Touring sound crews, broadcasters and field test teams carry 19-inch electronic equipment by road and by air, and run it where they set it down. They need a rack mount case that protects the equipment from the knocks and drops of handling. It must open at the front and at the back, so that the equipment can run in place with air around it.

The doors must stay on the case when open and fold back out of the way along its sides, since loose lids get lost. One person rolls the loaded case over hard floors; a crew lifts it into a van. The wheels must come off without tools, and cases must stack. Shut, the case keeps out dust and driving rain, copes with the pressure changes of a flight, and takes the owner's padlock. Some equipment has no rack ears and needs somewhere to rest.

This is a middle-priced product. Buyers compare prices, but expect years of rough use.

| Need | Target or limit |
|---|---|
| Yearly volume | 1,500 |
| Rack space | 8U to EIA-310, square holes, front and rear; faces 762 mm apart |
| Clear room beyond each rack face, for knobs and plugs | at least 70 mm |
| Equipment carried | up to 60 kg |
| Of this, a unit without ears | up to 15 kg |
| Distance in which the equipment can come to rest in a drop, before it meets anything hard | at least 30 mm in any direction |
| Footprint, shut | within a 1,200 x 800 mm pallet |
| Height on its wheels | at most 800 mm |
| Empty mass, without wheels and accessories | at most 40 kg |
| Door opening | at least 240 degrees |
| Temperature | -10 to +50 °C |

The designer's answer:

**What the case has to carry**

I size for 68 kg of equipment (667 N), 13% above the limit. Frame and shelf add about 13 kg, so the suspension holds 81 kg. The whole case on its wheels then weighs about 114 kg, or 1,120 N. That is 280 N a castor, and 560 N when an uneven floor leaves the case on two. Equipment may also hang from its front ears alone, which puts 334 N on each front rail.

**Deep doors on a short body**

The rack faces are 762 mm apart and need 70 mm beyond each. A long body with flat lids would give that room, but would bury the panels 70 mm or more inside the mouth. I put the room into the doors. The body is 876 mm long, so the rack faces sit 57 mm behind its rims. Each door is 116 mm deep, and its inner floor lies 140 mm from the rack face.

**Shell: rotomoulded polyethylene**

Plywood with metal edges is the usual rival. At 9 mm it weighs about 6 kg/m², against 4.7 for 5 mm of polyethylene, and it has joints to seal. Injection moulding needs a very large tool for 1,500 bodies a year. I choose rotomoulding in linear low-density polyethylene, which dents and recovers.

The process wants an even wall, large radii and draft. The body has a 5 mm wall, with bands and steps to stiffen its broad sides. Both mouths are routed open after moulding. The doors are closed double walls of 4 mm, stiffened by dimples and panels.

**Rack on eight inclined rubber mounts**

Foam lining would soften a drop, but it would wrap the equipment and stop the air. I hang a rigid frame on eight bought rubber mounts, 40 mm across and 50 long, two near the ends of each long corner. With the weight in the middle, each carries 81 × 9.81 / 8 = 99 N. Upright mounts would be stiff vertically and soft sideways. At 45 degrees they answer both directions alike.

The frame is riveted from aluminium 6063-T6: four long corner beams, four mitred cross members and four uprights. A beam weighs 743 mm² × 736 mm × 2.7 g/cm³ = 1.5 kg. The same section in steel would add 11 kg over the four and break the mass limit. Extrusion puts an inclined seat for the mounts into the beam itself. Solid blocks fill the cross members under their rivets.

The rails are 2 mm steel, punched and powder coated. They are riveted through slots, so a gauge can set the 465.1 mm between hole columns. A 1.2 mm steel shelf on four brackets takes the lowest unit. A unit without ears would leave it in a drop, so two 25 mm polyester straps run under the shelf, out through the slots in its ends and over the unit. Each is 2 m long, enough for a unit 250 mm high, and closes with a cam buckle.

**Folding a 116 mm door flat**

With one pin at the rim, a door turned through 270 degrees would have its outer face 116 mm inboard of the pin, inside the body. A single pin level with the door's outer face would have to stand outside the side wall. I use a link with two pivots 80 mm apart. The link turns 112 degrees on the body and the door 153.5 on the link, 265.5 in all.

The body pivot is 12 mm behind the rim and the door's lip reaches 22 mm in. As the lip comes out, its far edge therefore shifts less than 1 mm sideways, against 3 mm of play.

The link is rotomoulded in HDPE, which is stiffer than the shell. It drops over two upright 8 mm studs, so an open door lifts off. A steel bar inside the rim joins the studs, since the polyethylene alone would let them lean.

**Closing and sealing**

A 3 mm bead on the body presses into a 12 mm sponge gasket, by 4.8 mm or 40% as drawn. At about 15 kPa over a strip at most 12 mm wide and 2,200 long, the push is under 400 N. The link holds half and two latches share the rest, 100 N each. The latches draw 8 mm, more than the squeeze.

Closed-end rivets, and rubber washers under studs and bolts, keep water out of the body's holes. A relief valve is there for flights; its opening pressure, and its flow both ways, must still be worked out for the case's volume. Between the latches, two steel loops take a padlock.

**Wheels that come off, cases that stack**

Castors bolted straight to the floor would lean as the polyethylene gave way, and would need tools. A steel receiver spans the floor at each end and holds two castors. Each slides in from the end until a spring button catches its plate.

The farthest bolt is 249 mm from the middle. Over 30 K the shell moves there by 249 × 0.0002 × 30 = 1.5 mm, so the receiver's holes are slots with 1.5 mm each way. Pockets in the roof take the castors of a case above, once their wheels are turned in toward its middle. Without castors, the lower rims nest between the raised corners.

**Bought parts**

Latches, keepers, sprung handles, valve, castors, catches, mounts, strap buckles, cage nuts and fasteners are bought. Four handles share 114 kg, 29 kg each. Large washers spread the load where handles, receivers and mounts are fastened to the shell.

**Order of assembly**

1. Drill the body. Fit hinge bars, studs, keepers, handles, valve, receivers and castors.
2. Rivet the frame and gauge the rails.
3. Stand the four lower mounts in the body, slide the frame in, then add the upper four. Screw each mount to its beam from inside the frame, and to the shell from outside through the corner wells.
4. Clip in the cage nuts and screw in the shelf. Lay the two buckles on it, thread a strap through the end slots and each buckle, and shut the cams.
5. Fit gasket, strap and link to each door and hang it on its studs. Then fit the latches.

**Check against the brief**

| Target | Verdict |
|---|---|
| Rack space | Met: 8U, faces 762 mm apart, 451 mm clear opening |
| Room beyond rack faces | Met: 140 mm, and 105 at the doors' straps and keys |
| 60 kg of equipment | To be tested; sized for 68 kg |
| 15 kg without ears | Met at rest: 200 N at mid-length gives about 70 MPa in the shelf's side flanges, half the 140 at which DC01 may start to yield. Two buckled straps through the slots in the shelf's ends tie the unit down for travel; their hold is to be proved in drops |
| 30 mm to come to rest | Not shown. The door's lip is 33 mm away as drawn, but at -10 °C 30.7 leaves only 0.7 for the moulded body's tolerance; the lip must get shorter, or the body longer, to cover it. In a drop onto a long edge, the steel inserts in the mounts close on each other from 32 mm apart, with rubber between; if drops show that this stops the rack short of 30, the mounts must get longer |
| Footprint | Met: 1,108 x 684 mm over the handles |
| Height on wheels | Met: 712 mm |
| Empty mass | To be weighed; estimate 37 kg without wheels and shelf |
| Door opening | Met: 265.5 degrees, both doors |
| Temperature | Growth allowed for at receivers and hinge pins; seal to be tested |
| Dust and rain | To be tested |
| Years of rough use | Not shown; hinges, latches and castor catches have to be cycled under load |
| Price | Not costed |

The frame has about 40 mm across, 41 up and 56 down. Straight along the case, the rails can pass into the door's tray. But the sides of the lip round the tray stand only 7 mm outside them, so a rack that moves along and across at once can meet the lip. In a body of 826 mm the lip would start 10 mm in front of the rails, and the rack would meet it after about 14 mm: a drop onto a door's edge could end hard. Curing this takes a longer body or a shorter lip. I keep the lip, which locates the door, and give the body 25 mm more at each end, for about 0.5 kg. The lip starts 10 + 25 = 35 mm in front of the rails, and 33 in front of their rivet heads, which stand out 1.7 mm. At -10 °C each half of the shell has shrunk by 438 × 0.0002 × 30 = 2.6 mm, which leaves 35 - 1.7 - 2.6 = 30.7 mm.

Weak spots, of which I accept only the covered handles:

- No drop height or stacking load is rated yet. Drops with a full load, and with 15 kg strapped to the shelf, must settle the first; for the second, a loaded case must stand on another at 50 °C, long enough to show whether the roof holds its 114 kg or needs a thicker wall.
- The loaded shell sinks on its castors, by an estimated 8 mm and more with time. The gasket squeeze then varies round the door. What is left of it must be worked out, and the floor stiffened if the seal would open.
- An open door standing square to its link droops, by an estimated 18 mm at the free edge. It must be lifted by hand on closing, until the lip enters the mouth. A stiffer link, or a lead-in at the mouth, has yet to be drawn.
- A folded door covers the handles on its side, so the case is carried shut.
- The 4 mm door walls and 3 mm link walls are thin for rotomoulding and need watching. Trial mouldings must be cut and measured, and the walls thickened where they run thin.

I will not release the design until loaded cases have stood their drops and their stacking, and the other open points are settled.

design.py (build123d, millimetres) builds the pieces and their assembly, and ends with product, the parts list, where each made piece names the folder of its shop programs. Its other words: bodies: what moves as one, the first standing still; joins: how the copies of a body hold; joints: a tree, each at 0 in the pose drawn; after: joints that move first; loops: pins that close a linkage; rolls: how it runs on the floor; order: each copy with the way it comes from, and how far; show: about six seconds of the product at work; along: threaded on before the wire is fixed; in_place: wound, tied or threaded where it sits; carries: the load of its use; yearly: how many are made in a year; spec: the ratings, loads, sizes and flows of such a product; turn: leaves its place by turning. Part 1 of 2:

FILE: design.py
"""8U shock rack case: a rotomoulded shell, a rack frame on eight rubber mounts, two doors on two-pivot links."""

from functools import cache
from math import cos, radians, sin, sqrt, tan

from build123d import *


# Body; its origin is the middle of the case
CASE_W, CASE_H, CORNER_R = 676, 568, 55
BODY_L, BODY_WALL = 876, 5  # long enough to keep the doors' lips 35 in front of the rack
RIM_W, RIM_R, RIB_R, RIB_H, WAIST_H, RIB_DRAFT = 40, 11, 8, 12, 18, 25  # the bays between the ribs lie RIB_H and WAIST_H deep
BAND_Y, BAND_W = 208, 34
MOUTH_W, MOUTH_H, MOUTH_R = 594, 508, 32
BEAD_W, BEAD_H, BEAD_DRAFT = 12, 3, 65
STACK_X, STACK_Y, STACK_Z = (160, 292), (275, 420), 298  # top of a stacking corner
POCKET_X, POCKET_Y, POCKET_Z = (138, 266), (231, 395), 257  # floor of a pocket for the castor of the case above
DECK_W, DECK_L, DECK_Z = 272, 340, 271
KEEL_W, KEEL_Z, KEEL_RAMP = 296, -292, 35
PAD_W, PAD_L, PAD_Z = 132, 106, -286  # seats of the castors
NOTCH_X, NOTCH_L, LATCH_Z, LATCH_NOTCH, HASP_NOTCH = 317, 54, 170, 56, 38
LUG_Z, HINGE_NOTCH_Z, HINGE_NOTCH_L = (-122, 140), (-204, 222), 24
WELL_W, WELL_L, WELL_Y = 34, 56, 316  # corner wells for the isolator screws
END = BODY_L / 2

# Door; its origin is the middle of its rim
DOOR_D, DOOR_WALL, DOOR_BEVEL, BUMPER_Z = 116, 4, (18, 4), 206
LIP_H, LIP_PLAY, GROOVE_W = 22, 3, (25, 14)  # groove: at the sides, and above and below
TRAY_W, TRAY_H, TRAY_D, TRAY_CORNER, TRAY_BEVEL, TRAY_DRAFT = 554, 472, 105, 27, 23, 1.5
DIMPLE_X, DIMPLE_Z, DIMPLE_R, DIMPLE_D = 178, 126, 23, 12
SOCKET_X, SOCKET_D, SOCKET_DEPTH = -86, 16, 3
VENT_X, VENT_Y = -236, -52
GASKET_W, GASKET_T, GASKET_GRIP, GASKET_SQUEEZE = 15, 12, 2, 4.8  # stretched over the lip, squeezed by the body's bead
STRAP_X, STRAP_W, STRAP_T, STRAP_R, STRAP_PEAK, STRAP_TAIL, LOOP_PITCH = (114, -212), 25, 1.5, 12, (50, 30), 14, 38
KEY_PLACE, KEY_L, KEY_T, KEY_EYE, KEY_FAN, RING_D, RING_WIRE = 0.7, 44, 1.5, 6, 2, 30, 1.5
TRAY_FLOOR, LIP = LIP_H - TRAY_D, (MOUTH_W - 2 * LIP_PLAY, MOUTH_H - 2 * LIP_PLAY, MOUTH_R - LIP_PLAY)
GROOVE_D, GASKET_HOLE = BEAD_H + GASKET_T - GASKET_SQUEEZE, (LIP[0] - 2 * GASKET_GRIP, LIP[1] - 2 * GASKET_GRIP, LIP[2] - GASKET_GRIP)
NUT_HEAD, NUT_HOLE = 1, 7  # rivet nuts M5

# Rubber washers where fasteners pass the shell, free and as squeezed
SEAL_T, SEAL_GAP, STUD_SEAL_T, STUD_SEAL_GAP = 3, 2.25, 2.5, 2

# Hinge
HINGE_X, HINGE_BACK, LINK_PITCH = 327, 12, 80
LINK_H, LINK_T, LINK_R, LINK_WALL, EAR_Z, EAR_L = 400, 16, 5, 3, 144, 15
END_WINDOW, MID_WINDOW = [(25, 172), (62, 172), (62, 108)], [(36, 78), (62, 34)]
PIN_D, PIN_L, PIN_BORE, PIN_PLAY, SPACER_L, CLIP_D, CLIP_T, CLIP_GROOVE = 8, 440, 8.2, 3, 5, 6, 0.7, 0.75
STUD_L, STUD_AF, COLLAR_T, STUD_HOLE, STUD_PITCH, THREAD_L, STUD_SHANK = 15, 13, 2, 8.1, 1.25, 24, 8  # lift-off studs M8
BAR_T, BAR_W, BAR_REACH, STUD_NUT_D, STUD_NUT_L, STUD_NUT_DROP = 5, 10, 28, 11, 20, 3  # inside the shell, keeps the two studs upright
STUD_Z = (HINGE_NOTCH_Z[0], LUG_Z[1])
SWING, FOLD = 112, 153.5  # the front link against the body, and the front door against its link
LINK_RANGE, FOLD_STOP = [-15, 115], 182  # of both hinges, from shut
CLIP_Z, PIN_RISE = (LINK_H + SPACER_L + PIN_PLAY + CLIP_T) / 2, (SPACER_L - PIN_PLAY) / 2
HANG = PIN_RISE + CLIP_Z + CLIP_T / 2 - BUMPER_Z  # the door rests on its upper clip

# Rack; EIA-310: unit, hole columns, holes in a unit, cage nut squares, clear opening, panel width
UNIT, UNITS, COLUMN_X, UNIT_HOLES, SQUARE, OPENING, PANEL_W = 44.45, 8, 465.1 / 2, (6.35, 22.225, 38.1), 9.7, 451, 482.6
RACK_DEPTH, RAIL_H, RAIL_T, FRAME_X, SLOT_X, SLOT = 762, 358, 2, 270, 258, (16, 6)
TUBE_W, TUBE_H, TUBE_WALL, MITRE_X, MITRE_Z = 40, 25, 2, 244, 184
ANGLE_W, ANGLE_H, ANGLE_T = 30, 25, 3
BEAM_L, BEAM_T, BEAM_LEGS, WING_L, WING_T, WING_BACK = 736, 3, (82, 66), 19, 5, 7.5  # section
CROSS_RIVET_X, CROSS_RIVET_Y, POST_RIVET_Y, POST_RIVET_Z = (195, 212), (361, 349), 358, (129, 145)
BLOCK = (30, 25, 20.8)  # fills a cross member under its rivets
MOUNT_D, MOUNT_L, MOUNT_Y, MOUNT_SHIFT, MOUNT_PLATE, MOUNT_BORE = 40, 50, 328, 52, 2, 8  # isolators, tapped M8 x 8 deep as sold
CAGE_HOOK, EMPTY_CAGES = 0.5, ((0, 2, 5), (0, 2, 3, 5))  # holes from the top, right and left
SHELF_L, SHELF_W, SHELF_H, SHELF_T, SHELF_TOP, SHELF_RELIEF = 670, 443, 37, 1.2, -138, 3.5
VENT_SLOT, VENT_SLOT_X, VENT_SLOT_Z = (34, 5.5), (-187, -129, -71, 0, 71, 129, 187), (16, 27)
SHELF_STRAP_X, SHELF_STRAP_R, PLY_GAP = VENT_SLOT_X[1::4], 2, 0.5  # straps that tie a unit to the shelf
BUCKLE_Y, BUCKLE_L, BUCKLE_W, BUCKLE_T = -280, 36, 34, 1.5
BRACKET_L, BRACKET_H, BRACKET_T, SHELF_SCREW_Y, SHELF_SLOT = 370, 43.6, 1.5, (290, 130), (20, 5.5)  # behind the ears
EAR_HOLE, CLINCH_HOLE = 7, 6.4
RACK_H, FRAME_Y = UNITS * UNIT, RACK_DEPTH / 2 - RAIL_T
RACK_Z = [RACK_H / 2 - u * UNIT - h for u in range(UNITS) for h in UNIT_HOLES]
SLOT_Z = [z for i, z in enumerate(RACK_Z) if i % 3 != 1]
SHELF_Z, EAR_Y = RACK_Z[-2], RACK_DEPTH / 2 + CAGE_HOOK
MOUNT_SEAT = (MITRE_X + MITRE_Z + WING_T) / sqrt(2)
MOUNT_OUT = MOUNT_L + SEAL_GAP + BODY_WALL
WELL_FLOOR = MOUNT_SEAT + MOUNT_OUT

# Latches and padlock hasps; x runs from the door's rim toward the body
LATCH_T, LATCH_PIVOT, WING_X, CRANK, PAST_CENTRE, HOOK_W, HOOK_X = 1.5, (-54, 8), -30, 4, 9, 25, 12
ARM_SWING, LATCH_RIVETS, KEEPER_RIVETS = 105, [(-72, -14), (-72, 14)], [(27, -8), (27, 8)]
HASP_W, HASP_H, HASP_X, HASP_EYE, HASP_RIVETS = 32, 14, (7, 35), (22, 10.5, 6), [(25, -8), (25, 8)]
CRANK_PIN = (WING_X - CRANK * cos(radians(PAST_CENTRE)), -CRANK * sin(radians(PAST_CENTRE)))
LATCH_POSES = [(12, 180), (100, 180), (0, 0), (0, 0)]  # lift of the hook and turn of the wing: front open, rear shut

# Handles, valve and castor receivers
HANDLE_Y, HANDLE_Z, HANDLE_T, HANDLE_OFF, BAIL_W, BAIL_DROP = 301, 52, 2, 9, 88, 62
HANDLE_RIVETS = [(-56, 6), (56, 6), (-48, -40), (48, -40)]
VALVE_Z, VALVE_THREAD, VALVE_L = 80, 16, 18
RECEIVER_X, RECEIVER_W, RECEIVER_T, RECEIVER_SLOT, RECEIVER_BOLTS, SEAT_D, LEAF_T = (-94, 50), 518, 3, (92, 64), (72, 98), 3.5, 0.8
RECEIVER_H, BOLT_SLOT = RECEIVER_T + SEAT_D + RIB_H - CASE_H / 2 - PAD_Z, (9, 6.6)  # the flange bears under the floor, beside the band

# Swivel castor with brake, 100 x 32
CASTOR_X, CASTOR_Y, CASTOR_TURN = 200, 329, 270
CASTOR_H, CASTOR_PLATE, CASTOR_HOLES = 128, (100, 85, 3), (80, 60)
WHEEL_D, WHEEL_W, HUB_W, AXLE, PEDAL = 100, 32, 44, (-38, -78), (-58, -23)
CATCH, CATCH_ROOT, CATCH_PRESS = (-CASTOR_HOLES[0] / 2, CASTOR_HOLES[1] / 2), (RECEIVER_BOLTS[0] / 2, RECEIVER_BOLTS[1] / 2), 0.2
CATCH_SLOT, FINGER, FINGER_D = (11, 8.4), (-66, 24), 20  # in the receiver, for the catch's button and for a finger at its tab
HEIGHT = CASTOR_H - PAD_Z

ENDS = [Rot(0, 0, 0), Rot(0, 0, 180)]
CORNERS = ENDS + [Rot(180, 0, 0), Rot(0, 180, 0)]
UP = (Align.CENTER, Align.CENTER, Align.MIN)
DOWN = (Align.CENTER, Align.CENTER, Align.MAX)


def at(point, normal, x_dir=None):
    return Plane(origin=point, x_dir=x_dir, z_dir=normal).location


# Places on the pieces; z points out of the face
SHUT = Pos(0, -END, 0)
NOTCHES = [at((-NOTCH_X, 0, z), (-1, 0, 0), (0, 1, 0)) for z in (-LATCH_Z, LATCH_Z, 0)]
*LATCHES, HASP = NOTCHES
BODY_PIN = Pos(HINGE_X, HINGE_BACK - END, 0)
STUDS = [e * BODY_PIN * Pos(0, 0, z) for e in ENDS for z in STUD_Z]
HANDLES = [e * at((CASE_W / 2 - RIB_H, y, HANDLE_Z), (1, 0, 0), (0, 1, 0)) for e in ENDS for y in (-HANDLE_Y, HANDLE_Y)]
VALVE = at((CASE_W / 2 - WAIST_H, 0, VALVE_Z), (1, 0, 0))
SEATS = [e * Pos(x, CASTOR_Y, PAD_Z) * Rot(0, 0, 90) for e in ENDS for x in (-CASTOR_X, CASTOR_X)]
SEAT_BOLTS = [p * Rot(180, 0, 0) for p in GridLocations(*RECEIVER_BOLTS, 2, 2)]
MOUNTS = [c * Rot(0, 45, 0) * Pos(MOUNT_SHIFT, y, MOUNT_SEAT) for c in CORNERS for y in (-MOUNT_Y, MOUNT_Y)]
LOOPS = [at((x, TRAY_FLOOR, 0), (0, 1, 0), (1, 0, 0)) for x in STRAP_X]
SOCKET = at((SOCKET_X, TRAY_FLOOR - SOCKET_DEPTH, 0), (0, 1, 0))
VENT = Pos(VENT_X, LIP_H, -TRAY_H / 2) * Rot(-TRAY_DRAFT, 0, 0) * Pos(0, VENT_Y - LIP_H, 0)
KEEPER_PLACES = [e * SHUT * n * Pos(p) for e in ENDS for n, rivets in zip(NOTCHES, (KEEPER_RIVETS, KEEPER_RIVETS, HASP_RIVETS)) for p in rivets]
DOOR_RIVETS = [*[n * Pos(p) for n in LATCHES for p in LATCH_RIVETS], *[HASP * Rot(0, 0, 180) * Pos(p) for p in HASP_RIVETS],
               *[p * Pos(0, s * LOOP_PITCH / 2) for p in LOOPS for s in (-1, 1)]]
DOOR_PIN = Pos(HINGE_X, HINGE_BACK - LINK_PITCH, 0)
RAIL = Pos(COLUMN_X, -FRAME_Y, 0) * Rot(90, 0, 0)
POST = Pos(FRAME_X, -FRAME_Y, 0) * Rot(0, 0, 90)
CROSS = Pos(0, TUBE_W / 2 - FRAME_Y, MITRE_Z + TUBE_H / 2)
BEAM = Pos(MITRE_X, 0, MITRE_Z)
RAIL_RIVETS = [at((SLOT_X, -RACK_DEPTH / 2, z), (0, -1, 0)) for z in RACK_Z[::3] + RACK_Z[-1:]]
POST_RIVETS = [at((FRAME_X, -POST_RIVET_Y, s * z), (1, 0, 0)) for s in (1, -1) for z in POST_RIVET_Z]
CROSS_RIVETS = [Pos(s * x, -y, MITRE_Z + TUBE_H) for s in (1, -1) for x in CROSS_RIVET_X for y in CROSS_RIVET_Y]
BLOCKS = [Pos(s * sum(CROSS_RIVET_X) / 2, -sum(CROSS_RIVET_Y) / 2, MITRE_Z + TUBE_WALL + BLOCK[2] / 2) * Rot(0, 0, 90 - s * 90) for s in (1, -1)]

# Drilled holes: place, diameter, depth
BODY_HOLES = [
    *[(p, STUD_HOLE, 9) for p in STUDS],
    *[(p, 4.1, 8) for p in KEEPER_PLACES],
    *[(h * Pos(p), 4.9, 8) for h in HANDLES for p in HANDLE_RIVETS],
    *[(s * p, 6.6, 9) for s in SEATS for p in SEAT_BOLTS],
    *[(m * Pos(0, 0, MOUNT_OUT), 9, 9) for m in MOUNTS],
    (VALVE, VALVE_THREAD + 0.5, 12),
]
DOOR_HOLES = [
    (DOOR_PIN * Pos(0, 0, -CASE_H / 2 + 15) * Rot(180, 0, 0), PIN_BORE, 68),  # the pin's way in vents the double wall
    (DOOR_PIN * Pos(0, 0, BUMPER_Z) * Rot(180, 0, 0), PIN_BORE, 8),
    *[(p, 4.1, 7) for p in DOOR_RIVETS + LOOPS],
    (SOCKET, NUT_HOLE, 8),
    (VENT, NUT_HOLE, 8),
]
LINK_HOLES = [(at((x, 0, z), (0, 0, s)), PIN_BORE, 7) for x, z, s in
              ((0, -LINK_H / 2, -1), (0, EAR_Z, -1), (LINK_PITCH, -LINK_H / 2, -1), (LINK_PITCH, LINK_H / 2, 1))]
CROSS_HOLES = [(CROSS.inverse() * p, 4.2, TUBE_H + 3) for p in CROSS_RIVETS]
BLOCK_HOLES = [(BLOCKS[0].inverse() * p * Pos(0, 0, -TUBE_WALL), 4.2, TUBE_H) for p in CROSS_RIVETS[:4]]
POST_HOLES = [*[(POST.inverse() * p * Pos(0, 0, -RAIL_T), 5, 6) for p in RAIL_RIVETS], *[(POST.inverse() * p, 4.2, 6) for p in POST_RIVETS]]
BEAM_HOLES = [
    *[(Pos(x - MITRE_X, s * y, -BEAM_T) * Rot(180, 0, 0), 4.2, 6) for x in CROSS_RIVET_X for y in CROSS_RIVET_Y for s in (-1, 1)],
    *[(at((FRAME_X - ANGLE_T - MITRE_X, s * POST_RIVET_Y, z - MITRE_Z), (1, 0, 0)), 4.2, 6) for z in POST_RIVET_Z for s in (-1, 1)],
    *[(BEAM.inverse() * m, 9, 12) for m in MOUNTS[:2]],
]


def drills(holes):
    return [place * Cylinder(d / 2, 2 * depth, mode=Mode.PRIVATE) for place, d, depth in holes]


def quarters(part):
    return [e * p for e in ENDS for p in (part, mirror(part, Plane.YZ, mode=Mode.PRIVATE))]


def slab(width, height, radius, y0, y1, draft=0):
    """A rounded rectangle at y0, drawn out to y1."""
    with BuildPart() as block:
        with BuildSketch(Plane.XZ.offset(-y0)):
            RectangleRounded(width, height, radius)
        extrude(amount=y0 - y1, taper=draft)
    return block.part


def hollow(length, width, depth, draft, radius, grow):
    """A drafted, rounded recess with its floor on the origin, larger all round by grow."""
    flare = 2 * (depth * tan(radians(draft)) + grow / cos(radians(draft)))
    with BuildPart() as block:
        with BuildSketch(Plane.XY.offset(depth)):
            RectangleRounded(length + flare, width + flare, radius + 1 + flare / 2)
        extrude(amount=-depth - grow, taper=draft)
        fillet(block.faces().sort_by(Axis.Z)[0].edges(), radius + grow)
    return block.part


def sink(part, hollows, blend=0):
    """The part less the hollows, with their mouths rounded."""
    cut = part.cut(*hollows)
    return cut.fillet(blend, new_edges(part, *hollows, combined=cut)) if blend else cut


def swell(part, bosses, blend=0):
    """The part with the bosses, and their roots rounded."""
    whole = part.fuse(*bosses)
    return whole.fillet(blend, new_edges(part, *bosses, combined=whole)) if blend else whole


def inset(part, wall):
    return part.offset_3d(None, -wall, kind=Kind.INTERSECTION) if wall else part


def bent(points, thickness, radius, width):
    """A strip along a line of corners in XY; radius is the inside one."""
    with BuildPart() as strip:
        with BuildSketch():
            with BuildLine():
                FilletPolyline(points, radius=radius + thickness / 2)
            trace(line_width=thickness)
        extrude(amount=width / 2, both=True)
    return strip.part


def sleeve():
    """The tube of the body with its two bands and two rims."""
    slope, low = tan(radians(RIB_DRAFT)), CORNER_R - RIB_H
    x, z = CASE_W / 2 - CORNER_R, CASE_H / 2 - CORNER_R
    near, far, rim = BAND_Y - BAND_W / 2, BAND_Y + BAND_W / 2, END - RIM_W
    steps = [(CORNER_R - WAIST_H, near - WAIST_H * slope), (CORNER_R, near), (CORNER_R, far), (low, far + RIB_H * slope),
             (low, rim - RIB_H * slope), (CORNER_R, rim), (CORNER_R, END), (0, END)]
    with BuildSketch() as side:
        Polygon(*[(r, -y) for r, y in steps[::-1]], *steps, align=None)
        fillet(side.vertices().filter_by_position(Axis.X, 1, low), 4)
        fillet(side.vertices().group_by(Axis.X)[-1].sort_by(Axis.Y)[1:-1], RIB_R)
        fillet(side.vertices().group_by(Axis.X)[-1].sort_by(Axis.Y)[::7], RIM_R)
    outline = Pos(x, 0, z) * side.face()
    with BuildPart() as tube:
        revolve(outline, Axis((x, 0, z), (0, -1, 0)), 90)
        extrude(outline, z, dir=(0, 0, -1))
        extrude(outline.rotate(Axis((x, 0, z), (0, 1, 0)), -90), x, dir=(-1, 0, 0))
        mirror(about=Plane.YZ)
        mirror(about=Plane.XY)
        Box(2 * x, BODY_L, 2 * z)
    return tube.solid()


def notch_hollows(length, wall):
    return [n * hollow(length, w, 30, 25, 3, wall) for n, w in zip(NOTCHES, (LATCH_NOTCH, LATCH_NOTCH, HASP_NOTCH))]


def pocket(wall):
    (x0, x1), (y0, y1) = POCKET_X, POCKET_Y
    return Pos((x0 + x1) / 2, (y0 + y1) / 2, POCKET_Z) * hollow(x1 - x0, y1 - y0, 60, 4, 5, wall)


def stack_block(wall):
    (x0, x1), (y0, y1), z = STACK_X, STACK_Y, STACK_Z
    with BuildPart() as block:
        with BuildSketch(Plane.XZ):
            Polygon((x0, z), (x0 - 16, z - 19), (x0 - 16, z - 50), (x1 + 12, z - 50), (x1, z), align=None)
        extrude(amount=-END)
        with BuildSketch(Plane.YZ):
            Polygon((y0, z), (y0 - 32, z - 38), (y0 - 32, z - 50), (y1 + 15, z - 50), (y1 + 15, z - 19), (y1, z), align=None)
        extrude(amount=CASE_W / 2, mode=Mode.INTERSECT)
    ridge = inset(block.solid(), wall).cut(pocket(wall))
    ridge = ridge.fillet(11 - wall, [e for e in ridge.edges() if e.bounding_box().max.Z > z - wall - 1 > e.bounding_box().min.Z])
    return ridge.fillet(7 - wall, ridge.faces().sort_by(Axis.Z)[-1].edges())


def keel(wall):
    """The lower rim, drawn down so that it nests between the corners of the case below."""
    slope, height = tan(radians(RIB_DRAFT)), 28
    inner = END - RIM_W - (CASE_H / 2 + KEEL_Z) * slope
    with BuildPart() as block:
        with BuildSketch(Plane.YZ):
            Polygon((inner, KEEL_Z), (END, KEEL_Z), (END, KEEL_Z + height), (inner - height * slope, KEEL_Z + height), align=None)
        extrude(amount=KEEL_W, both=True)
        with BuildSketch(Plane.XZ):
            with Locations((0, KEEL_Z)):
                Trapezoid(KEEL_W + 2 * height / tan(radians(KEEL_RAMP)), height, KEEL_RAMP, rotation=180, align=(Align.CENTER, Align.MAX))
        extrude(amount=-END, mode=Mode.INTERSECT)
        fillet(block.edges().filter_by_position(Axis.Z, KEEL_Z, KEEL_Z + height - 1), RIB_R)
    return inset(block.solid(), wall)


@cache
def body_form(wall=0):
    """The body as it fills its mould; with a wall, the room inside it."""
    reach = BEAD_W - wall * tan(radians(90 - BEAD_DRAFT) / 2)
    bead = slab(MOUTH_W + 2 * reach, MOUTH_H + 2 * reach, MOUTH_R + reach, END - wall, END + BEAD_H - wall, BEAD_DRAFT)
    deck = at((0, 0, DECK_Z), (0, 0, -1), (1, 0, 0)) * hollow(DECK_W, DECK_L, 12, 45, 8, -wall)
    form = swell(inset(sleeve(), wall), [deck, *[s * hollow(PAD_L, PAD_W, 21, 10, 8, -wall) for s in SEATS]], 3 + wall)
    form = sink(form, quarters(pocket(wall)), 3 if wall else 6)
    form = swell(form, quarters(stack_block(wall)), wall)
    form = swell(form, [e * p for p in (keel(wall), bead) for e in ENDS])
    for hollows, outside, inside in (  # with the radii of their mouths
        ([SHUT * h for h in notch_hollows(2 * NOTCH_L, wall)], 4, 2),
        ([at((NOTCH_X, -END, (a + b) / 2), (1, 0, 0), (0, 1, 0)) * hollow(2 * HINGE_NOTCH_L, abs(a - b), 30, 0, 3, wall) for a, b in zip(LUG_Z, HINGE_NOTCH_Z)], 4, 2.5),
        ([c * Rot(0, 45, 0) * Pos(MOUNT_SHIFT, y, WELL_FLOOR) * hollow(WELL_W, WELL_L, 60, 4, 5, wall) for c in CORNERS[::2] for y in (-WELL_Y, WELL_Y)], 8, 3),
    ):
        form = sink(form, [e * h for e in ENDS for h in hollows], inside if wall else outside)
    return form


def make_body():
    outside, room = body_form(), body_form(BODY_WALL)
    with BuildPart() as body:
        add(outside)
        add(room, mode=Mode.SUBTRACT)
        with BuildSketch(Plane.XZ.offset(END), Plane.XZ.offset(-END)):  # routed open, with no return wall, which a mould of two halves would trap
            RectangleRounded(MOUTH_W, MOUTH_H, MOUTH_R)
        extrude(amount=BODY_WALL + 1, both=True, mode=Mode.SUBTRACT)
        add(drills(BODY_HOLES), mode=Mode.SUBTRACT)
    return body.part

@cache
def door_form(wall=0):
    """The door as it fills its mould; with a wall, the room between its two skins."""
    blend = 0 if wall else 1
    lip_w, lip_h, lip_r = LIP
    with BuildPart() as shell:
        add(slab(CASE_W, CASE_H, CORNER_R, -DOOR_D, 0))
        rim = shell.faces().sort_by(Axis.Y)[-1]
        chamfer(rim.edges(), *DOOR_BEVEL[::-1], reference=rim)
        fillet(shell.faces().sort_by(Axis.Y)[0].edges(), RIM_R)
        if not wall:
            fillet(shell.faces().sort_by(Axis.Y)[-1].edges(), 3)
            fillet(shell.edges().filter_by_position(Axis.Y, -DOOR_BEVEL[0], -DOOR_BEVEL[0]), 6)
    form = inset(shell.solid(), wall).fuse(slab(lip_w + 2 - 2 * wall, lip_h + 2 - 2 * wall, lip_r + 1 - wall, -20, LIP_H - wall))
    wide, high = (w + 9 + wall for w in GROOVE_W)
    groove = slab(lip_w + 2 * wide, lip_h + 2 * high, lip_r + wide, LIP_H + 6, -GROOVE_D - wall, 15)
    groove = groove.cut(slab(lip_w - 2 * wall, lip_h - 2 * wall, lip_r - wall, -GROOVE_D - wall, LIP_H + 6, 2))
    groove = groove.fillet(1 + wall, groove.faces().sort_by(Axis.Y)[0].edges())
    with BuildPart() as tray:
        with BuildSketch(Plane.XZ.offset(-LIP_H)) as mouth:
            Rectangle(TRAY_W, TRAY_H)
            chamfer(mouth.vertices(), TRAY_CORNER)
        extrude(amount=TRAY_D, taper=TRAY_DRAFT)
        chamfer(tray.faces().sort_by(Axis.Y)[0].edges(), TRAY_BEVEL)
    dimples = [(0, 0), *[(p.position.X, p.position.Y) for p in GridLocations(2 * DIMPLE_X, 2 * DIMPLE_Z, 2, 2)]]
    socket = SOCKET * Pos(0, 0, -wall) * Cylinder(SOCKET_D / 2 + wall, 20, align=UP)
    form = sink(form, [groove, inset(tray.solid(), -wall)])
    if not wall:
        form = form.fillet(4, form.faces().sort_by(Axis.Y)[-1].edges())
    for hollows, radius in (
        ([Pos(x, TRAY_FLOOR + DIMPLE_R - DIMPLE_D, z) * Sphere(DIMPLE_R + wall) for x, z in dimples], 2),
        ([socket.fillet(1 + wall, socket.edges().filter_by(GeomType.CIRCLE))], 0),
        ([at((NOTCH_X, 0, 0), (1, 0, 0), (0, 1, 0)) * hollow(3 * DOOR_D, 2 * BUMPER_Z, 30, 0, 3, wall), *notch_hollows(3 * DOOR_D, wall)], 2),
        ([at((x, 6 - DOOR_D, 0), (0, -1, 0), (1, 0, 0)) * hollow(90, 440, 16, 40, 4, wall) for x in (-DIMPLE_X / 2, DIMPLE_X / 2)], 5),  # stiffening panels
    ):
        form = sink(form, hollows, blend * radius)
    return form


def make_door():
    outside, room = door_form(), door_form(DOOR_WALL)
    with BuildPart() as door:
        add(outside)
        add(room, mode=Mode.SUBTRACT)
        add(drills(DOOR_HOLES), mode=Mode.SUBTRACT)
    return door.part


@cache
def link_form(wall=0):
    """The link as it fills its mould, from the body's pin along x to the door's; with a wall, the room inside it."""
    with BuildSketch(Plane.XZ) as windows:
        Polygon(*END_WINDOW[::-1], align=None)
        mirror(about=Plane.XZ)
        Polygon(*[(x, -z) for x, z in MID_WINDOW], *MID_WINDOW[::-1], align=None)
        with Locations((EAR_L - LINK_T, 0)):
            Rectangle(2 * LINK_T, 2 * EAR_Z)
        fillet(windows.vertices(), 4)
        offset(amount=wall)
    with BuildPart() as link:
        with BuildSketch(Plane.XZ):
            with Locations((LINK_PITCH / 2, 0)):
                Rectangle(LINK_PITCH + LINK_T - 2 * wall, LINK_H - 2 * wall)
        extrude(amount=LINK_T / 2 - wall, both=True)
        extrude(windows.sketch, LINK_T, both=True, mode=Mode.SUBTRACT)
        fillet(link.edges(), LINK_R - wall)
    return link.part


def make_hinge_link():
    outside, room = link_form(), link_form(LINK_WALL)
    with BuildPart() as link:
        add(outside)
        add(room, mode=Mode.SUBTRACT)
        add(drills(LINK_HOLES), mode=Mode.SUBTRACT)
    return link.part


def make_gasket():
    width, height, radius = GASKET_HOLE
    with BuildPart() as gasket:
        with BuildSketch():
            RectangleRounded(width + 2 * GASKET_W, height + 2 * GASKET_W, radius + GASKET_W)
            RectangleRounded(width, height, radius, mode=Mode.SUBTRACT)
        extrude(amount=GASKET_T)
    return gasket.part


def make_hinge_stud():
    with BuildPart() as stud:
        Cylinder(PIN_D / 2, COLLAR_T + STUD_L, align=UP)
        chamfer(stud.edges().sort_by(Axis.Z)[-1], 1)
        with BuildSketch():
            RegularPolygon(STUD_AF / 2, 6, major_radius=False)
        extrude(amount=COLLAR_T)
        Cylinder(PIN_D / 2, THREAD_L, align=DOWN)
    return stud.part


def make_hinge_bar():
    """x from the studs' axis, y up the case; its two arms bear under the shell and carry the studs' nuts."""
    low, high = (z - BODY_WALL for z in STUD_Z)
    arm = STUD_NUT_DROP + STUD_NUT_L
    with BuildPart() as bar:
        with BuildSketch() as outline:
            with Locations((-BAR_REACH, high)):
                Rectangle(BAR_W, high - low, align=(Align.MIN, Align.MAX))
            with Locations((-BAR_REACH, low), (-BAR_REACH, high)):
                Rectangle(BAR_REACH - STUD_NUT_D / 2, arm, align=(Align.MIN, Align.MAX))
            fillet(outline.vertices().filter_by_position(Axis.X, -BAR_REACH, BAR_W - BAR_REACH), 3)
        extrude(amount=BAR_T)
    return bar.part


def make_hinge_pin():
    with BuildPart() as pin:
        Cylinder(PIN_D / 2, PIN_L)
        chamfer(pin.edges().filter_by(GeomType.CIRCLE), 1)
        with BuildSketch(Plane.XZ):  # grooves for the clips
            with Locations((PIN_D / 2, -CLIP_Z), (PIN_D / 2, CLIP_Z)):
                Rectangle(PIN_D - CLIP_D, CLIP_GROOVE)
        revolve(axis=Axis.Z, mode=Mode.SUBTRACT)
    return pin.part


def make_rack_rail():
    with BuildPart() as rail:
        with BuildSketch():
            with Locations(((OPENING / 2 + FRAME_X) / 2 - COLUMN_X, 0)):
                Rectangle(FRAME_X - OPENING / 2, RAIL_H)
            with Locations(*[(0, z) for z in RACK_Z]):
                Rectangle(SQUARE, SQUARE, mode=Mode.SUBTRACT)
            with Locations(*[(SLOT_X - COLUMN_X, z) for z in SLOT_Z]):
                SlotOverall(*SLOT, mode=Mode.SUBTRACT)
        extrude(amount=RAIL_T)
    return rail.part


def make_cross_member():
    with BuildPart() as tube:
        with BuildSketch(Plane.YZ):
            RectangleRounded(TUBE_W, TUBE_H, 1)
            Rectangle(TUBE_W - 2 * TUBE_WALL, TUBE_H - 2 * TUBE_WALL, mode=Mode.SUBTRACT)
        extrude(amount=MITRE_X, both=True)
        with BuildSketch(Plane.XZ):
            Trapezoid(2 * MITRE_X + 2, TUBE_H + 2, 45)
        extrude(amount=TUBE_W, both=True, mode=Mode.INTERSECT)
        add(drills(CROSS_HOLES), mode=Mode.SUBTRACT)
    return tube.part


def make_cross_block():
    with BuildPart() as block:
        Box(*BLOCK)
        add(drills(BLOCK_HOLES), mode=Mode.SUBTRACT)
    return block.part


def make_upright():
    with BuildPart() as angle:
        with BuildSketch():
            Rectangle(ANGLE_W, ANGLE_T, align=Align.MIN)
            Rectangle(ANGLE_T, ANGLE_H, align=Align.MIN)
        extrude(amount=RACK_H / 2, both=True)
        add(drills(POST_HOLES), mode=Mode.SUBTRACT)
    return angle.part


def beam_section():
    """From the mitre's tip: a leg under the cross member, a seat at 45 degrees for the isolators, a leg inside the upright."""
    side = FRAME_X - ANGLE_T - MITRE_X
    with BuildSketch() as section:
        Polygon((-BEAM_LEGS[0], 0), (-BEAM_LEGS[0], -BEAM_T), (BEAM_T - WING_BACK, -BEAM_T), (side - BEAM_T, BEAM_T - side - WING_BACK),
                (side - BEAM_T, -BEAM_LEGS[1]), (side, -BEAM_LEGS[1]), (side, WING_T - side), (WING_T / 2 - WING_L, WING_T / 2 + WING_L),
                (-WING_L, WING_L), (0, 0), align=None)
        fillet(section.vertices().sort_by_distance((0, 0))[1:], 0.8)
    return section.face()


def make_corner_beam():
    section = Plane.XZ * beam_section()
    with BuildPart() as beam:
        extrude(section, BEAM_L / 2, both=True)
        add(drills(BEAM_HOLES), mode=Mode.SUBTRACT)
    return beam.part


def make_shelf():
    t = SHELF_T
    pans = [bent([(t / 2 - span / 2, -SHELF_H), (t / 2 - span / 2, -t / 2), (span / 2 - t / 2, -t / 2), (span / 2 - t / 2, -SHELF_H)], t, t, width - 2 * SHELF_RELIEF)
            for span, width in ((SHELF_W, SHELF_L), (SHELF_L, SHELF_W))]
    with BuildPart() as shelf:
        add([Plane.XZ * pans[0], Plane.YZ * pans[1]])
        with BuildSketch(Plane.XZ):
            with Locations(*[(x, -z) for x in VENT_SLOT_X for z in VENT_SLOT_Z]):
                SlotOverall(*VENT_SLOT)
        extrude(amount=SHELF_L, both=True, mode=Mode.SUBTRACT)
        with BuildSketch(Plane.YZ):
            with Locations(*[(s * y, SHELF_Z - SHELF_TOP) for y in SHELF_SCREW_Y for s in (-1, 1)]):
                SlotOverall(*SHELF_SLOT)
        extrude(amount=SHELF_W, both=True, mode=Mode.SUBTRACT)
    return shelf.part


def make_shelf_bracket():
    t = BRACKET_T
    strip = bent([(t / 2, BRACKET_L - t), (t / 2, -t / 2), (PANEL_W / 2 - SHELF_W / 2, -t / 2)], t, t, BRACKET_H)
    with BuildPart() as bracket:
        add(strip)
        fillet(bracket.edges().filter_by(Axis.Y).group_by(Axis.X)[-1], 3)
        with BuildSketch(Plane.XZ):
            with Locations(*[(COLUMN_X - SHELF_W / 2, z - SHELF_Z) for z in RACK_Z[-3::2]]):
                Circle(EAR_HOLE / 2)
        extrude(amount=t, mode=Mode.SUBTRACT)
        with BuildSketch(Plane.YZ):
            with Locations(*[(EAR_Y - y, 0) for y in SHELF_SCREW_Y]):
                Circle(CLINCH_HOLE / 2)
        extrude(amount=t, mode=Mode.SUBTRACT)
    return bracket.part


def make_padlock_hasp():
    t, (near, far) = LATCH_T, HASP_X
    strip = Plane.XZ * bent([(far, t / 2), (near + t / 2, t / 2), (near + t / 2, HASP_H)], t, t, HASP_W)
    with BuildPart() as hasp:
        add(strip)
        fillet(hasp.edges().filter_by(Axis.X).group_by(Axis.Z)[-1] + hasp.edges().filter_by(Axis.Z).group_by(Axis.X)[-1], 2)
        with Locations((near, 0, 0)):  # the eye runs through the bend
            Box(2 * HASP_EYE[2], HASP_EYE[0], 2 * HASP_EYE[1], mode=Mode.SUBTRACT)
        with Locations(*HASP_RIVETS):
            Hole(4.2 / 2)
    return hasp.part


def receiver_flat(back):
    """The plate from x = back to its front edge, with the slots of two castors."""
    front, castors = RECEIVER_X[1], [Pos(0, -CASTOR_X), Pos(0, CASTOR_X)]
    with BuildSketch() as flat:
        with Locations((back, 0)):
            Rectangle(front - back, RECEIVER_W, align=(Align.MIN, Align.CENTER))
        with Locations(*castors), Locations((front, 0)):
            SlotCenterToCenter(*RECEIVER_SLOT, mode=Mode.SUBTRACT)  # its end stops the castor
        fillet(flat.vertices().group_by(Axis.X)[-1], 4)
        with Locations(*castors):
            with GridLocations(*RECEIVER_BOLTS, 2, 2):
                SlotOverall(*BOLT_SLOT, rotation=90, mode=Mode.SUBTRACT)  # the shell grows and shrinks along these
            with Locations(CATCH):  # behind the swivel, clear of its way in
                SlotOverall(*CATCH_SLOT, rotation=90, mode=Mode.SUBTRACT)
            with Locations(FINGER):
                Circle(FINGER_D / 2, mode=Mode.SUBTRACT)
    return flat.face()


def make_castor_receiver():
    """Spans the floor and keeps both castors of one end upright; x toward that end, y across the case."""
    t, back = RECEIVER_T, RECEIVER_X[0]
    flat = receiver_flat(back + 3 * t)
    flange = Plane.XZ * bent([(back + 3 * t, t / 2), (back + t / 2, t / 2), (back + t / 2, RECEIVER_H)], t, t, RECEIVER_W)
    with BuildPart() as plate:
        extrude(flat, t, dir=(0, 0, 1))
        add(flange)
    return plate.part


def strap_line():
    (left, right), (x, y), t = STRAP_X, STRAP_PEAK, STRAP_T / 2
    return [(left + STRAP_TAIL, t), (left - STRAP_TAIL, t), (x, y), (right + STRAP_TAIL, t), (right - STRAP_TAIL, t)]


def make_strap():
    webbing = bent(strap_line(), STRAP_T, STRAP_R, STRAP_W)
    with BuildPart() as strap:
        add(webbing)
        with Locations(*[at((x, 0, 0), (0, 1, 0)) for x in STRAP_X]):
            Hole(4.2 / 2)
    return strap.part


def make_shelf_strap():
    """Out through the slots in the shelf's ends and over its top, with the spare length doubled back; x along the case, y up."""
    end, tail = SHELF_L / 2 + 3, SHELF_L / 2 - 15
    low = VENT_SLOT[1] / 2 - VENT_SLOT_Z[0] - STRAP_T / 2  # bears up against the slots' edges
    first = BUCKLE_T + STRAP_T / 2
    second = first + STRAP_T + PLY_GAP
    return bent([(BUCKLE_Y - 10, first), (end, first), (end, low), (-end, low), (-end, second), (tail, second)], STRAP_T, SHELF_STRAP_R, STRAP_W)


# Bought parts
def make_ring(outside, bore, height):
    with BuildPart() as ring:
        Cylinder(outside / 2, height, align=UP)
        Hole(bore / 2)
    return ring.part


def make_screw(d, length, head, height, drive):
    """Button head (ISO 7380) with a socket of that size, or pan head (ISO 7045) with a cross recess."""
    with BuildPart() as screw:
        Cylinder(head / 2, height, align=UP)
        fillet(screw.edges().sort_by(Axis.Z)[-1], 0.6 * height)
        Cylinder(d / 2, length, align=DOWN)
        with BuildSketch(Plane.XY.offset(height)):
            if drive:
                RegularPolygon(drive / 2, 6, major_radius=False)
            else:
                Rectangle(d, d / 5)
                Rectangle(d / 5, d)
        extrude(amount=-0.6 * height, mode=Mode.SUBTRACT)
    return screw.part


def make_nut(d, across, height):
    with BuildPart() as nut:
        with BuildSketch():
            RegularPolygon(across / 2, 6, major_radius=False)
        extrude(amount=0.75 * height)
        Cylinder(0.46 * across, height, align=UP)
        Hole(d / 2)
    return nut.part


def turned(points):
    """A round part from its half section of (radius, height)."""
    with BuildPart() as part:
        with BuildSketch(Plane.XZ):
            Polygon(*points, align=None)
        revolve(axis=Axis.Z)
    return part.part


def make_blind_rivet(d, grip):
    r = d / 2
    return turned([(0, 0), (0.5 * r, 0), (0.5 * r, 0.7 * r), (1.4 * r, 0.55 * r), (2 * r, 0.25 * r), (2 * r, 0), (r, 0), (r, -grip),
                   (1.4 * r, -grip), (1.4 * r, -grip - r), (r, -grip - d), (0, -grip - d)])


def make_solid_rivet(grip):
    head = [(2, 0), (3.5, 0), (3.1, 1.1), (2, 2), (0, 2.4)]
    return turned([*head[::-1], *[(r, -grip - z) for r, z in head]])


def make_rivet_nut(grip):
    return turned([(2.8, NUT_HEAD), (5, NUT_HEAD), (5, 0), (3.45, 0), (3.45, -grip), (4.4, -grip - 0.8), (4.4, -grip - 1.4), (3.45, -grip - 2.2),
                   (3.45, -17), (0, -17), (0, -15), (2.5, -15), (2.5, -6), (2.8, -6)])


def make_clinch_nut():
    return turned([(2.5, 2), (4.35, 2), (4.35, 0), (CLINCH_HOLE / 2, 0), (CLINCH_HOLE / 2, -0.9), (2.5, -0.9)])


def make_e_clip():
    with BuildPart() as clip:
        with BuildSketch():
            Circle(CLIP_D)
            Circle(CLIP_D / 2, mode=Mode.SUBTRACT)
            Rectangle(2 * CLIP_D, 0.82 * CLIP_D, align=(Align.MIN, Align.CENTER), mode=Mode.SUBTRACT)
        extrude(amount=CLIP_T)
    return clip.part


def make_cage_nut():
    with BuildPart() as cage:
        with Locations((0, 0, -RAIL_T)):
            Box(13, 12, 5.5, align=DOWN)
        Hole(3)
        with BuildSketch(Plane.XZ):  # sprung hooks
            Polygon((SQUARE / 2 - 0.5, -RAIL_T), (SQUARE / 2, -RAIL_T), (SQUARE / 2, 0), (SQUARE / 2 + 0.8, 0), (SQUARE / 2 + 0.4, CAGE_HOOK), (SQUARE / 2 - 0.5, CAGE_HOOK), align=None)
            mirror(about=Plane.YZ)
        extrude(amount=4, both=True)
    return cage.part


def make_isolator_plate():
    r, deep = MOUNT_D / 2 - 0.3, MOUNT_BORE
    return turned([(4, 0), (r, 0), (r, MOUNT_PLATE), (6, MOUNT_PLATE), (6, deep + 1), (0, deep + 1), (0, deep), (4, deep)])


def make_isolator_rubber():
    end = [(0, MOUNT_BORE + 1), (6, MOUNT_BORE + 1), (6, MOUNT_PLATE), (MOUNT_D / 2, MOUNT_PLATE)]
    return turned([*end, *[(r, MOUNT_L - z) for r, z in end[::-1]]])


def make_valve():
    r = VALVE_THREAD / 2
    return turned([(0, 10), (14, 10), (16, 8), (16, 0), (r, 0), (r, -VALVE_L), (r - 3, -VALVE_L), (r - 3, 0), (0, 0)])


def make_latch_base():
    x, z = LATCH_PIVOT
    with BuildPart() as base:
        with BuildSketch():
            with Locations((x + 9, 0)):
                RectangleRounded(70, 44, 5)
            with Locations(*LATCH_RIVETS):
                Circle(2.1, mode=Mode.SUBTRACT)
        extrude(amount=LATCH_T)
        with BuildSketch(Plane.XZ.offset(15.2), Plane.XZ.offset(-17.2)):  # ears
            with Locations((x, z / 2)):
                Rectangle(10, z)
            with Locations((x, z)):
                Circle(5)
        extrude(amount=2)
        with Locations(at((x, 0, z), (0, 1, 0))):
            Cylinder(2, 36)
    return base.part


def make_latch_arm():
    """Swings on the base and guides the hook; its heel stops it when open."""
    x, z = LATCH_PIVOT
    with BuildPart() as arm:
        with BuildSketch(Plane.XZ):
            with Locations((x, z)):
                Polygon((-5.8, 3.5), (-5.8, -1), (-3, -5), (10, LATCH_T - z), (42, LATCH_T - z), (42, 3.5), align=None)
                Circle(2.05, mode=Mode.SUBTRACT)
        extrude(amount=15, both=True)
        with Locations((x + 4, 0, z - 0.1)):
            Box(40, HOOK_W + 0.2, 2.2, align=(Align.MIN, Align.CENTER, Align.MIN), mode=Mode.SUBTRACT)
        with Locations((WING_X, 0, z + 2)):
            Cylinder(CRANK + 2.55, 2, align=UP, mode=Mode.SUBTRACT)
    return arm.part


def make_latch_hook():
    z, pin = LATCH_PIVOT[1], CRANK_PIN[0]
    with BuildPart() as hook:
        with BuildSketch(Plane.XZ):
            Polygon((pin - 12, z + 2), (pin - 12, z), (HOOK_X, z), (HOOK_X, 5), (HOOK_X - 3, 5), (HOOK_X - 3, 3), (HOOK_X + 2, 3), (HOOK_X + 2, z + 2), align=None)
        extrude(amount=HOOK_W / 2, both=True)
        with BuildSketch(Plane.XY.offset(z)):  # the crank pin's slot; its end stops the wing past centre
            with BuildLine():
                Line(CRANK_PIN, (pin, CRANK + 1))
            trace(line_width=4.1)
            with Locations(CRANK_PIN, (pin, CRANK + 1)):
                Circle(2.05)
        extrude(amount=2, mode=Mode.SUBTRACT)
    return hook.part

def make_latch_wing():
    z = LATCH_PIVOT[1]
    with BuildPart() as wing:
        with BuildSketch(Plane.XY.offset(z + 3.6)) as blade:
            with Locations((WING_X, 0)):
                Polygon((-8, 0), (-4, -21), (11, -17), (8, 0), (11, 17), (-4, 21), align=None)
            fillet(blade.vertices(), 4)
        extrude(amount=2)
        with Locations((WING_X, 0, z + 2.1)):  # journal and lock barrel
            Cylinder(CRANK + 2.5, 7, align=UP)
        with Locations((WING_X, 0, z + 9.1)):
            Box(KEY_T + 0.2, 6, 5, align=DOWN, mode=Mode.SUBTRACT)
        with Locations((*CRANK_PIN, z)):
            Cylinder(2, 3, align=UP)
    return wing.part


def make_keeper():
    t, x, z = LATCH_T, HOOK_X - 6, LATCH_PIVOT[1] - 0.5
    with BuildPart() as keeper:
        with BuildSketch(Plane.XZ):
            Polygon((x, 0), (x + 29, 0), (x + 29, t), (x + t, t), (x + t, z - t), (HOOK_X, z - t), (HOOK_X, z), (x, z), align=None)
        extrude(amount=15, both=True)
        with Locations(*KEEPER_RIVETS):
            Hole(2.1)
    return keeper.part

def make_handle_plate():
    """x along the case, y up, the bail's pivot above the origin."""
    with BuildPart() as plate:
        with BuildSketch():
            with Locations((0, -BAIL_DROP / 2 + 2)):
                RectangleRounded(126, BAIL_DROP + 30, 6)
            with Locations(*HANDLE_RIVETS):
                Circle(2.5, mode=Mode.SUBTRACT)
        extrude(amount=HANDLE_T)
        with Locations((0, -1, 0)):  # housing of the pivots and the return spring
            Box(BAIL_W - 9, 14, HANDLE_OFF + 6, align=UP)
        with Locations((0, 5, 0)):  # stops the bail at 90 degrees
            Box(BAIL_W + 10, 2, HANDLE_OFF + 7, align=UP)
        with Locations(at((0, 0, HANDLE_OFF), (1, 0, 0))):
            Cylinder(3.95, BAIL_W, mode=Mode.SUBTRACT)
    return plate.part


def make_handle_bail():
    x, z = BAIL_W / 2, HANDLE_OFF
    with BuildPart() as bail:
        with BuildLine():
            FilletPolyline((x, 0, z), (x, -BAIL_DROP, z), (-x, -BAIL_DROP, z), (-x, 0, z), radius=9)
        with BuildSketch(Plane.XZ):
            with Locations((x, z)):
                Circle(4)
        sweep()
        with Locations(at((0, 0, z), (1, 0, 0))):
            Cylinder(3.9, BAIL_W + 9)
        with Locations(at((0, -BAIL_DROP, z), (1, 0, 0))):  # grip
            Cylinder(z - HANDLE_T, BAIL_W - 18)
    return bail.part


def make_strap_clip():
    with BuildPart() as loop:
        with BuildSketch():
            RectangleRounded(14, LOOP_PITCH + 10, 4)
            with GridLocations(0, LOOP_PITCH, 1, 2):
                Circle(2.1, mode=Mode.SUBTRACT)
        extrude(amount=LATCH_T)
        Box(14, STRAP_W + 4, STRAP_T + LATCH_T, align=UP)
        Box(14, STRAP_W + 1, STRAP_T - 0.2, align=UP, mode=Mode.SUBTRACT)  # pinches the webbing
        Hole(2.1)  # for a rivet through the webbing
    return loop.part


def make_cam_buckle():
    """Shut on both layers of a shelf strap; x along it, y up."""
    with BuildPart() as buckle:
        with BuildSketch():
            Polygon((-BUCKLE_L / 2, 0), (BUCKLE_L / 2, 0), (BUCKLE_L / 2, 7), (6, 12), (-8, 12), (-BUCKLE_L / 2, 7), align=None)
        extrude(amount=BUCKLE_W / 2, both=True)
        with Locations((0, BUCKLE_T, 0)):  # closes on both layers
            Box(BUCKLE_L, 2 * STRAP_T + PLY_GAP, STRAP_W + 1, align=(Align.CENTER, Align.MIN, Align.CENTER), mode=Mode.SUBTRACT)
    return buckle.part


def make_key_ring():
    with BuildPart() as ring:
        Torus((RING_D - RING_WIRE) / 2, RING_WIRE / 2)
    return ring.part


def make_key():
    with BuildPart() as key:
        with BuildSketch() as outline:
            with Locations((0, -4)):
                Trapezoid(25, 20, 78, rotation=180)
            fillet(outline.vertices(), 3)
            Polygon((-3.5, -12), (-3.5, 7 - KEY_L), (-1, 5 - KEY_L), (3.5, 9 - KEY_L), *[(2 + 1.5 * (i % 2), 11 + 3 * i - KEY_L) for i in range(6)], (3.5, -12), align=None)
            Circle(KEY_EYE / 2, mode=Mode.SUBTRACT)
        extrude(amount=KEY_T / 2, both=True)
    return key.part


def make_castor_catch():
    """A leaf under one of the receiver's bolts; its ramped button springs into a leading hole of the castor's plate, and its tab draws it out."""
    root, tab = CATCH_ROOT, Vector(CATCH) + (Vector(CATCH) - Vector(CATCH_ROOT)) / 5
    with BuildPart() as catch:
        with BuildSketch():
            with BuildLine():
                Line(root, tab)
            trace(line_width=12)
            with Locations(root, tab):
                Circle(7)
            with Locations(root):
                Circle(3.3, mode=Mode.SUBTRACT)
        extrude(amount=-LEAF_T)
        with Locations(CATCH):
            Cylinder(3.8, RECEIVER_T + SEAT_D - 1, align=UP)
        with Locations(Pos(CATCH[0] + 3.8, CATCH[1], RECEIVER_T - 0.5) * Rot(0, 30, 0)):
            Box(10, 10, 10, align=(Align.MAX, Align.CENTER, Align.MIN), mode=Mode.SUBTRACT)
    return catch.part


def make_castor_plate():
    length, width, t = CASTOR_PLATE
    with BuildPart() as plate:
        with BuildSketch():
            RectangleRounded(length, width, 7.5)
            with GridLocations(*CASTOR_HOLES, 2, 2):
                Circle(4.5, mode=Mode.SUBTRACT)
        extrude(amount=-t)
        with BuildSketch(Plane.XZ):  # upper race and king pin
            Polygon((0, -t), (0, -18.7), (6, -18.7), (9, -15.7), (6, -15.7), (6, -7.9), (29, -7.9), (23, -t), align=None)
        revolve(axis=Axis.Z)
    return plate.part


def make_castor_fork():
    with BuildPart() as fork:
        with BuildSketch(Plane.XZ):
            with Locations(AXLE):
                Circle(13)
            with Locations(PEDAL):
                Circle(5)
            with Locations((0, -18)):
                Rectangle(64, 10)
            make_hull()
        extrude(amount=HUB_W / 2 + 2.5, both=True)
        with Locations((0, 0, -15.5), (-132, 0, 0)):  # between the legs, and above the pedal
            Box(200, HUB_W, CASTOR_H, align=DOWN, mode=Mode.SUBTRACT)
        with Locations((0, 0, -13)):  # lower race
            Cone(32, 29, 5, align=UP)
        Hole(6.1)
        for (x, z), d, length in ((AXLE, 10, HUB_W + 18), (PEDAL, 5, HUB_W + 7)):
            with Locations(at((x, 0, z), (0, 1, 0))):
                Cylinder(d / 2, length)
    return fork.part


def make_castor_wheel():
    with BuildPart() as wheel:
        with Locations(at((AXLE[0], 0, AXLE[1]), (0, 1, 0))):
            Cylinder(WHEEL_D / 2, WHEEL_W)
            fillet(wheel.edges().filter_by(GeomType.CIRCLE), 5)
            with Locations((0, 0, -WHEEL_W / 2), (0, 0, WHEEL_W / 2)):
                Cylinder(33, 18, mode=Mode.SUBTRACT)
            Cylinder(11, HUB_W - 0.4)
            Hole(5.1)
    return wheel.part


def make_castor_pedal():
    with BuildPart() as pedal:
        with BuildSketch(Plane.XZ):
            with Locations(PEDAL):
                Polygon((0, 3), (-18, -0.7), (-54, -8.7), (-54, -11.3), (-18, -3.3), (0, -3), align=None)
                Circle(4)
                Circle(2.6, mode=Mode.SUBTRACT)
        extrude(amount=HUB_W / 2 - 0.4, both=True)
    return pedal.part


def turn(point, axis, angle):
    return Pos(point) * Location((0, 0, 0), axis, angle) * Pos(point).inverse()


def draw(angle):
    """How far the hook stands out with the wing turned so far from shut."""
    return CRANK * (cos(radians(PAST_CENTRE)) - cos(radians(angle - PAST_CENTRE)))


# Where the copies stand
case = Pos(0, 0, HEIGHT)
ends, corners = [case * e for e in ENDS], [case * c for c in CORNERS]
links = [e * BODY_PIN * Rot(0, 0, a - 90) for e, a in zip(ends, (SWING, 0))]
pins = [k * Pos(LINK_PITCH, 0, 0) for k in links]
doors = [p * Rot(0, 0, a + 90) * DOOR_PIN.inverse() * Pos(0, 0, HANG) for p, a in zip(pins, (FOLD, 0))]
latches = [d * n for d in doors for n in LATCHES]
arms = [p * turn((LATCH_PIVOT[0], 0, LATCH_PIVOT[1]), (0, -1, 0), lift) for p, (lift, _) in zip(latches, LATCH_POSES)]
hooks = [p * Pos(draw(a), 0, 0) for p, (_, a) in zip(arms, LATCH_POSES)]
wings = [p * turn((WING_X, 0, 0), (0, 0, -1), a) for p, (_, a) in zip(arms, LATCH_POSES)]
keepers = [e * SHUT * n for e in ends for n in LATCHES]
hasps = [*[e * SHUT * HASP for e in ends], *[d * HASP * Rot(0, 0, 180) for d in doors]]
handles, seats, mounts = ([case * p for p in places] for places in (HANDLES, SEATS, MOUNTS))
catches = [s * Pos(0, 0, -SEAT_D - RECEIVER_T) for s in seats]
receivers = [p * Pos(0, -CASTOR_X) for p in catches[::2]]
forks = [Pos(s.position) * Rot(0, 0, CASTOR_TURN) for s in seats]
flip, valve = Rot(180, 0, 0), case * VALVE
blocks = [c * p for c in corners for p in BLOCKS]
seat_bolts = [s * p for s in seats for p in SEAT_BOLTS]
brackets = [case * Pos(0, 0, SHELF_Z) * c * Pos(SHELF_W / 2, -EAR_Y, 0) for c in CORNERS]
ear_holes = [b * at((COLUMN_X - SHELF_W / 2, 0, z - SHELF_Z), (0, -1, 0), (1, 0, 0)) for b in brackets for z in RACK_Z[-3::2]]
side_holes = [b * at((0, EAR_Y - y, 0), (-1, 0, 0)) for b in brackets for y in SHELF_SCREW_Y]
shelf_straps = [case * at((x, 0, SHELF_TOP), (1, 0, 0), (0, 1, 0)) for x in SHELF_STRAP_X]
cages = [*[p * Pos(0, 0, -CAGE_HOOK) for p in ear_holes],
         *[case * at((s * COLUMN_X, -RACK_DEPTH / 2, RACK_Z[i]), (0, -1, 0), (1, 0, 0)) for s, holes in zip((1, -1), EMPTY_CAGES) for i in holes]]
straps = [d * Pos(0, TRAY_FLOOR, 0) for d in doors]
foot, peak = (Vector(p) for p in strap_line()[1:3])
ring = straps[0] * at(foot + (peak - foot) * KEY_PLACE + (0, 0, STRAP_W / 2 + RING_WIRE - RING_D / 2), foot - peak, (0, 0, 1))
keys = [ring * at((-RING_D / 2, s * (KEY_T / 2 + 0.05), 0), (0, -1, 0), (0, 0, -1)) * Rot(0, 0, s * KEY_FAN) for s in (1, -1)]

if __name__ == "__main__":
    body, door, link, gasket, stud, pin = make_body(), make_door(), make_hinge_link(), make_gasket(), make_hinge_stud(), make_hinge_pin()
    rail, cross, block, upright, beam, bar = make_rack_rail(), make_cross_member(), make_cross_block(), make_upright(), make_corner_beam(), make_hinge_bar()
    shelf, bracket, hasp, receiver, strap = make_shelf(), make_shelf_bracket(), make_padlock_hasp(), make_castor_receiver(), make_strap()
    base, arm, hook, wing, keeper = make_latch_base(), make_latch_arm(), make_latch_hook(), make_latch_wing(), make_keeper()
    castor, fork, wheel, pedal, catch = make_castor_plate(), make_castor_fork(), make_castor_wheel(), make_castor_pedal(), make_castor_catch()
    plate, bail, loop, key, cage = make_handle_plate(), make_handle_bail(), make_strap_clip(), make_key(), make_cage_nut()
    cap, rubber, clip, clinch = make_isolator_plate(), make_isolator_rubber(), make_e_clip(), make_clinch_nut()
    shelf_strap, buckle = make_shelf_strap(), make_cam_buckle()
    rail_rivet, handle_rivet = make_blind_rivet(4.8, RAIL_T + ANGLE_T), make_blind_rivet(4.8, HANDLE_T + BODY_WALL + 1.5)
    body_rivet, door_rivet = make_blind_rivet(4, LATCH_T + BODY_WALL), make_blind_rivet(4, LATCH_T + DOOR_WALL)
    strap_rivet = make_blind_rivet(4, LATCH_T + STRAP_T + DOOR_WALL)
    long_rivet, short_rivet = make_solid_rivet(TUBE_H + BEAM_T), make_solid_rivet(ANGLE_T + BEAM_T)
    stud_nut, socket, lock_nut = make_ring(STUD_NUT_D, PIN_D, STUD_NUT_L), make_rivet_nut(DOOR_WALL), make_nut(6, 10, 7)
    m8, m6, m5 = make_screw(8, 16, 14, 4.4, 5), make_screw(6, 25, 10.5, 3.3, 4), make_screw(5, 8, 9.5, 2.75, 3)
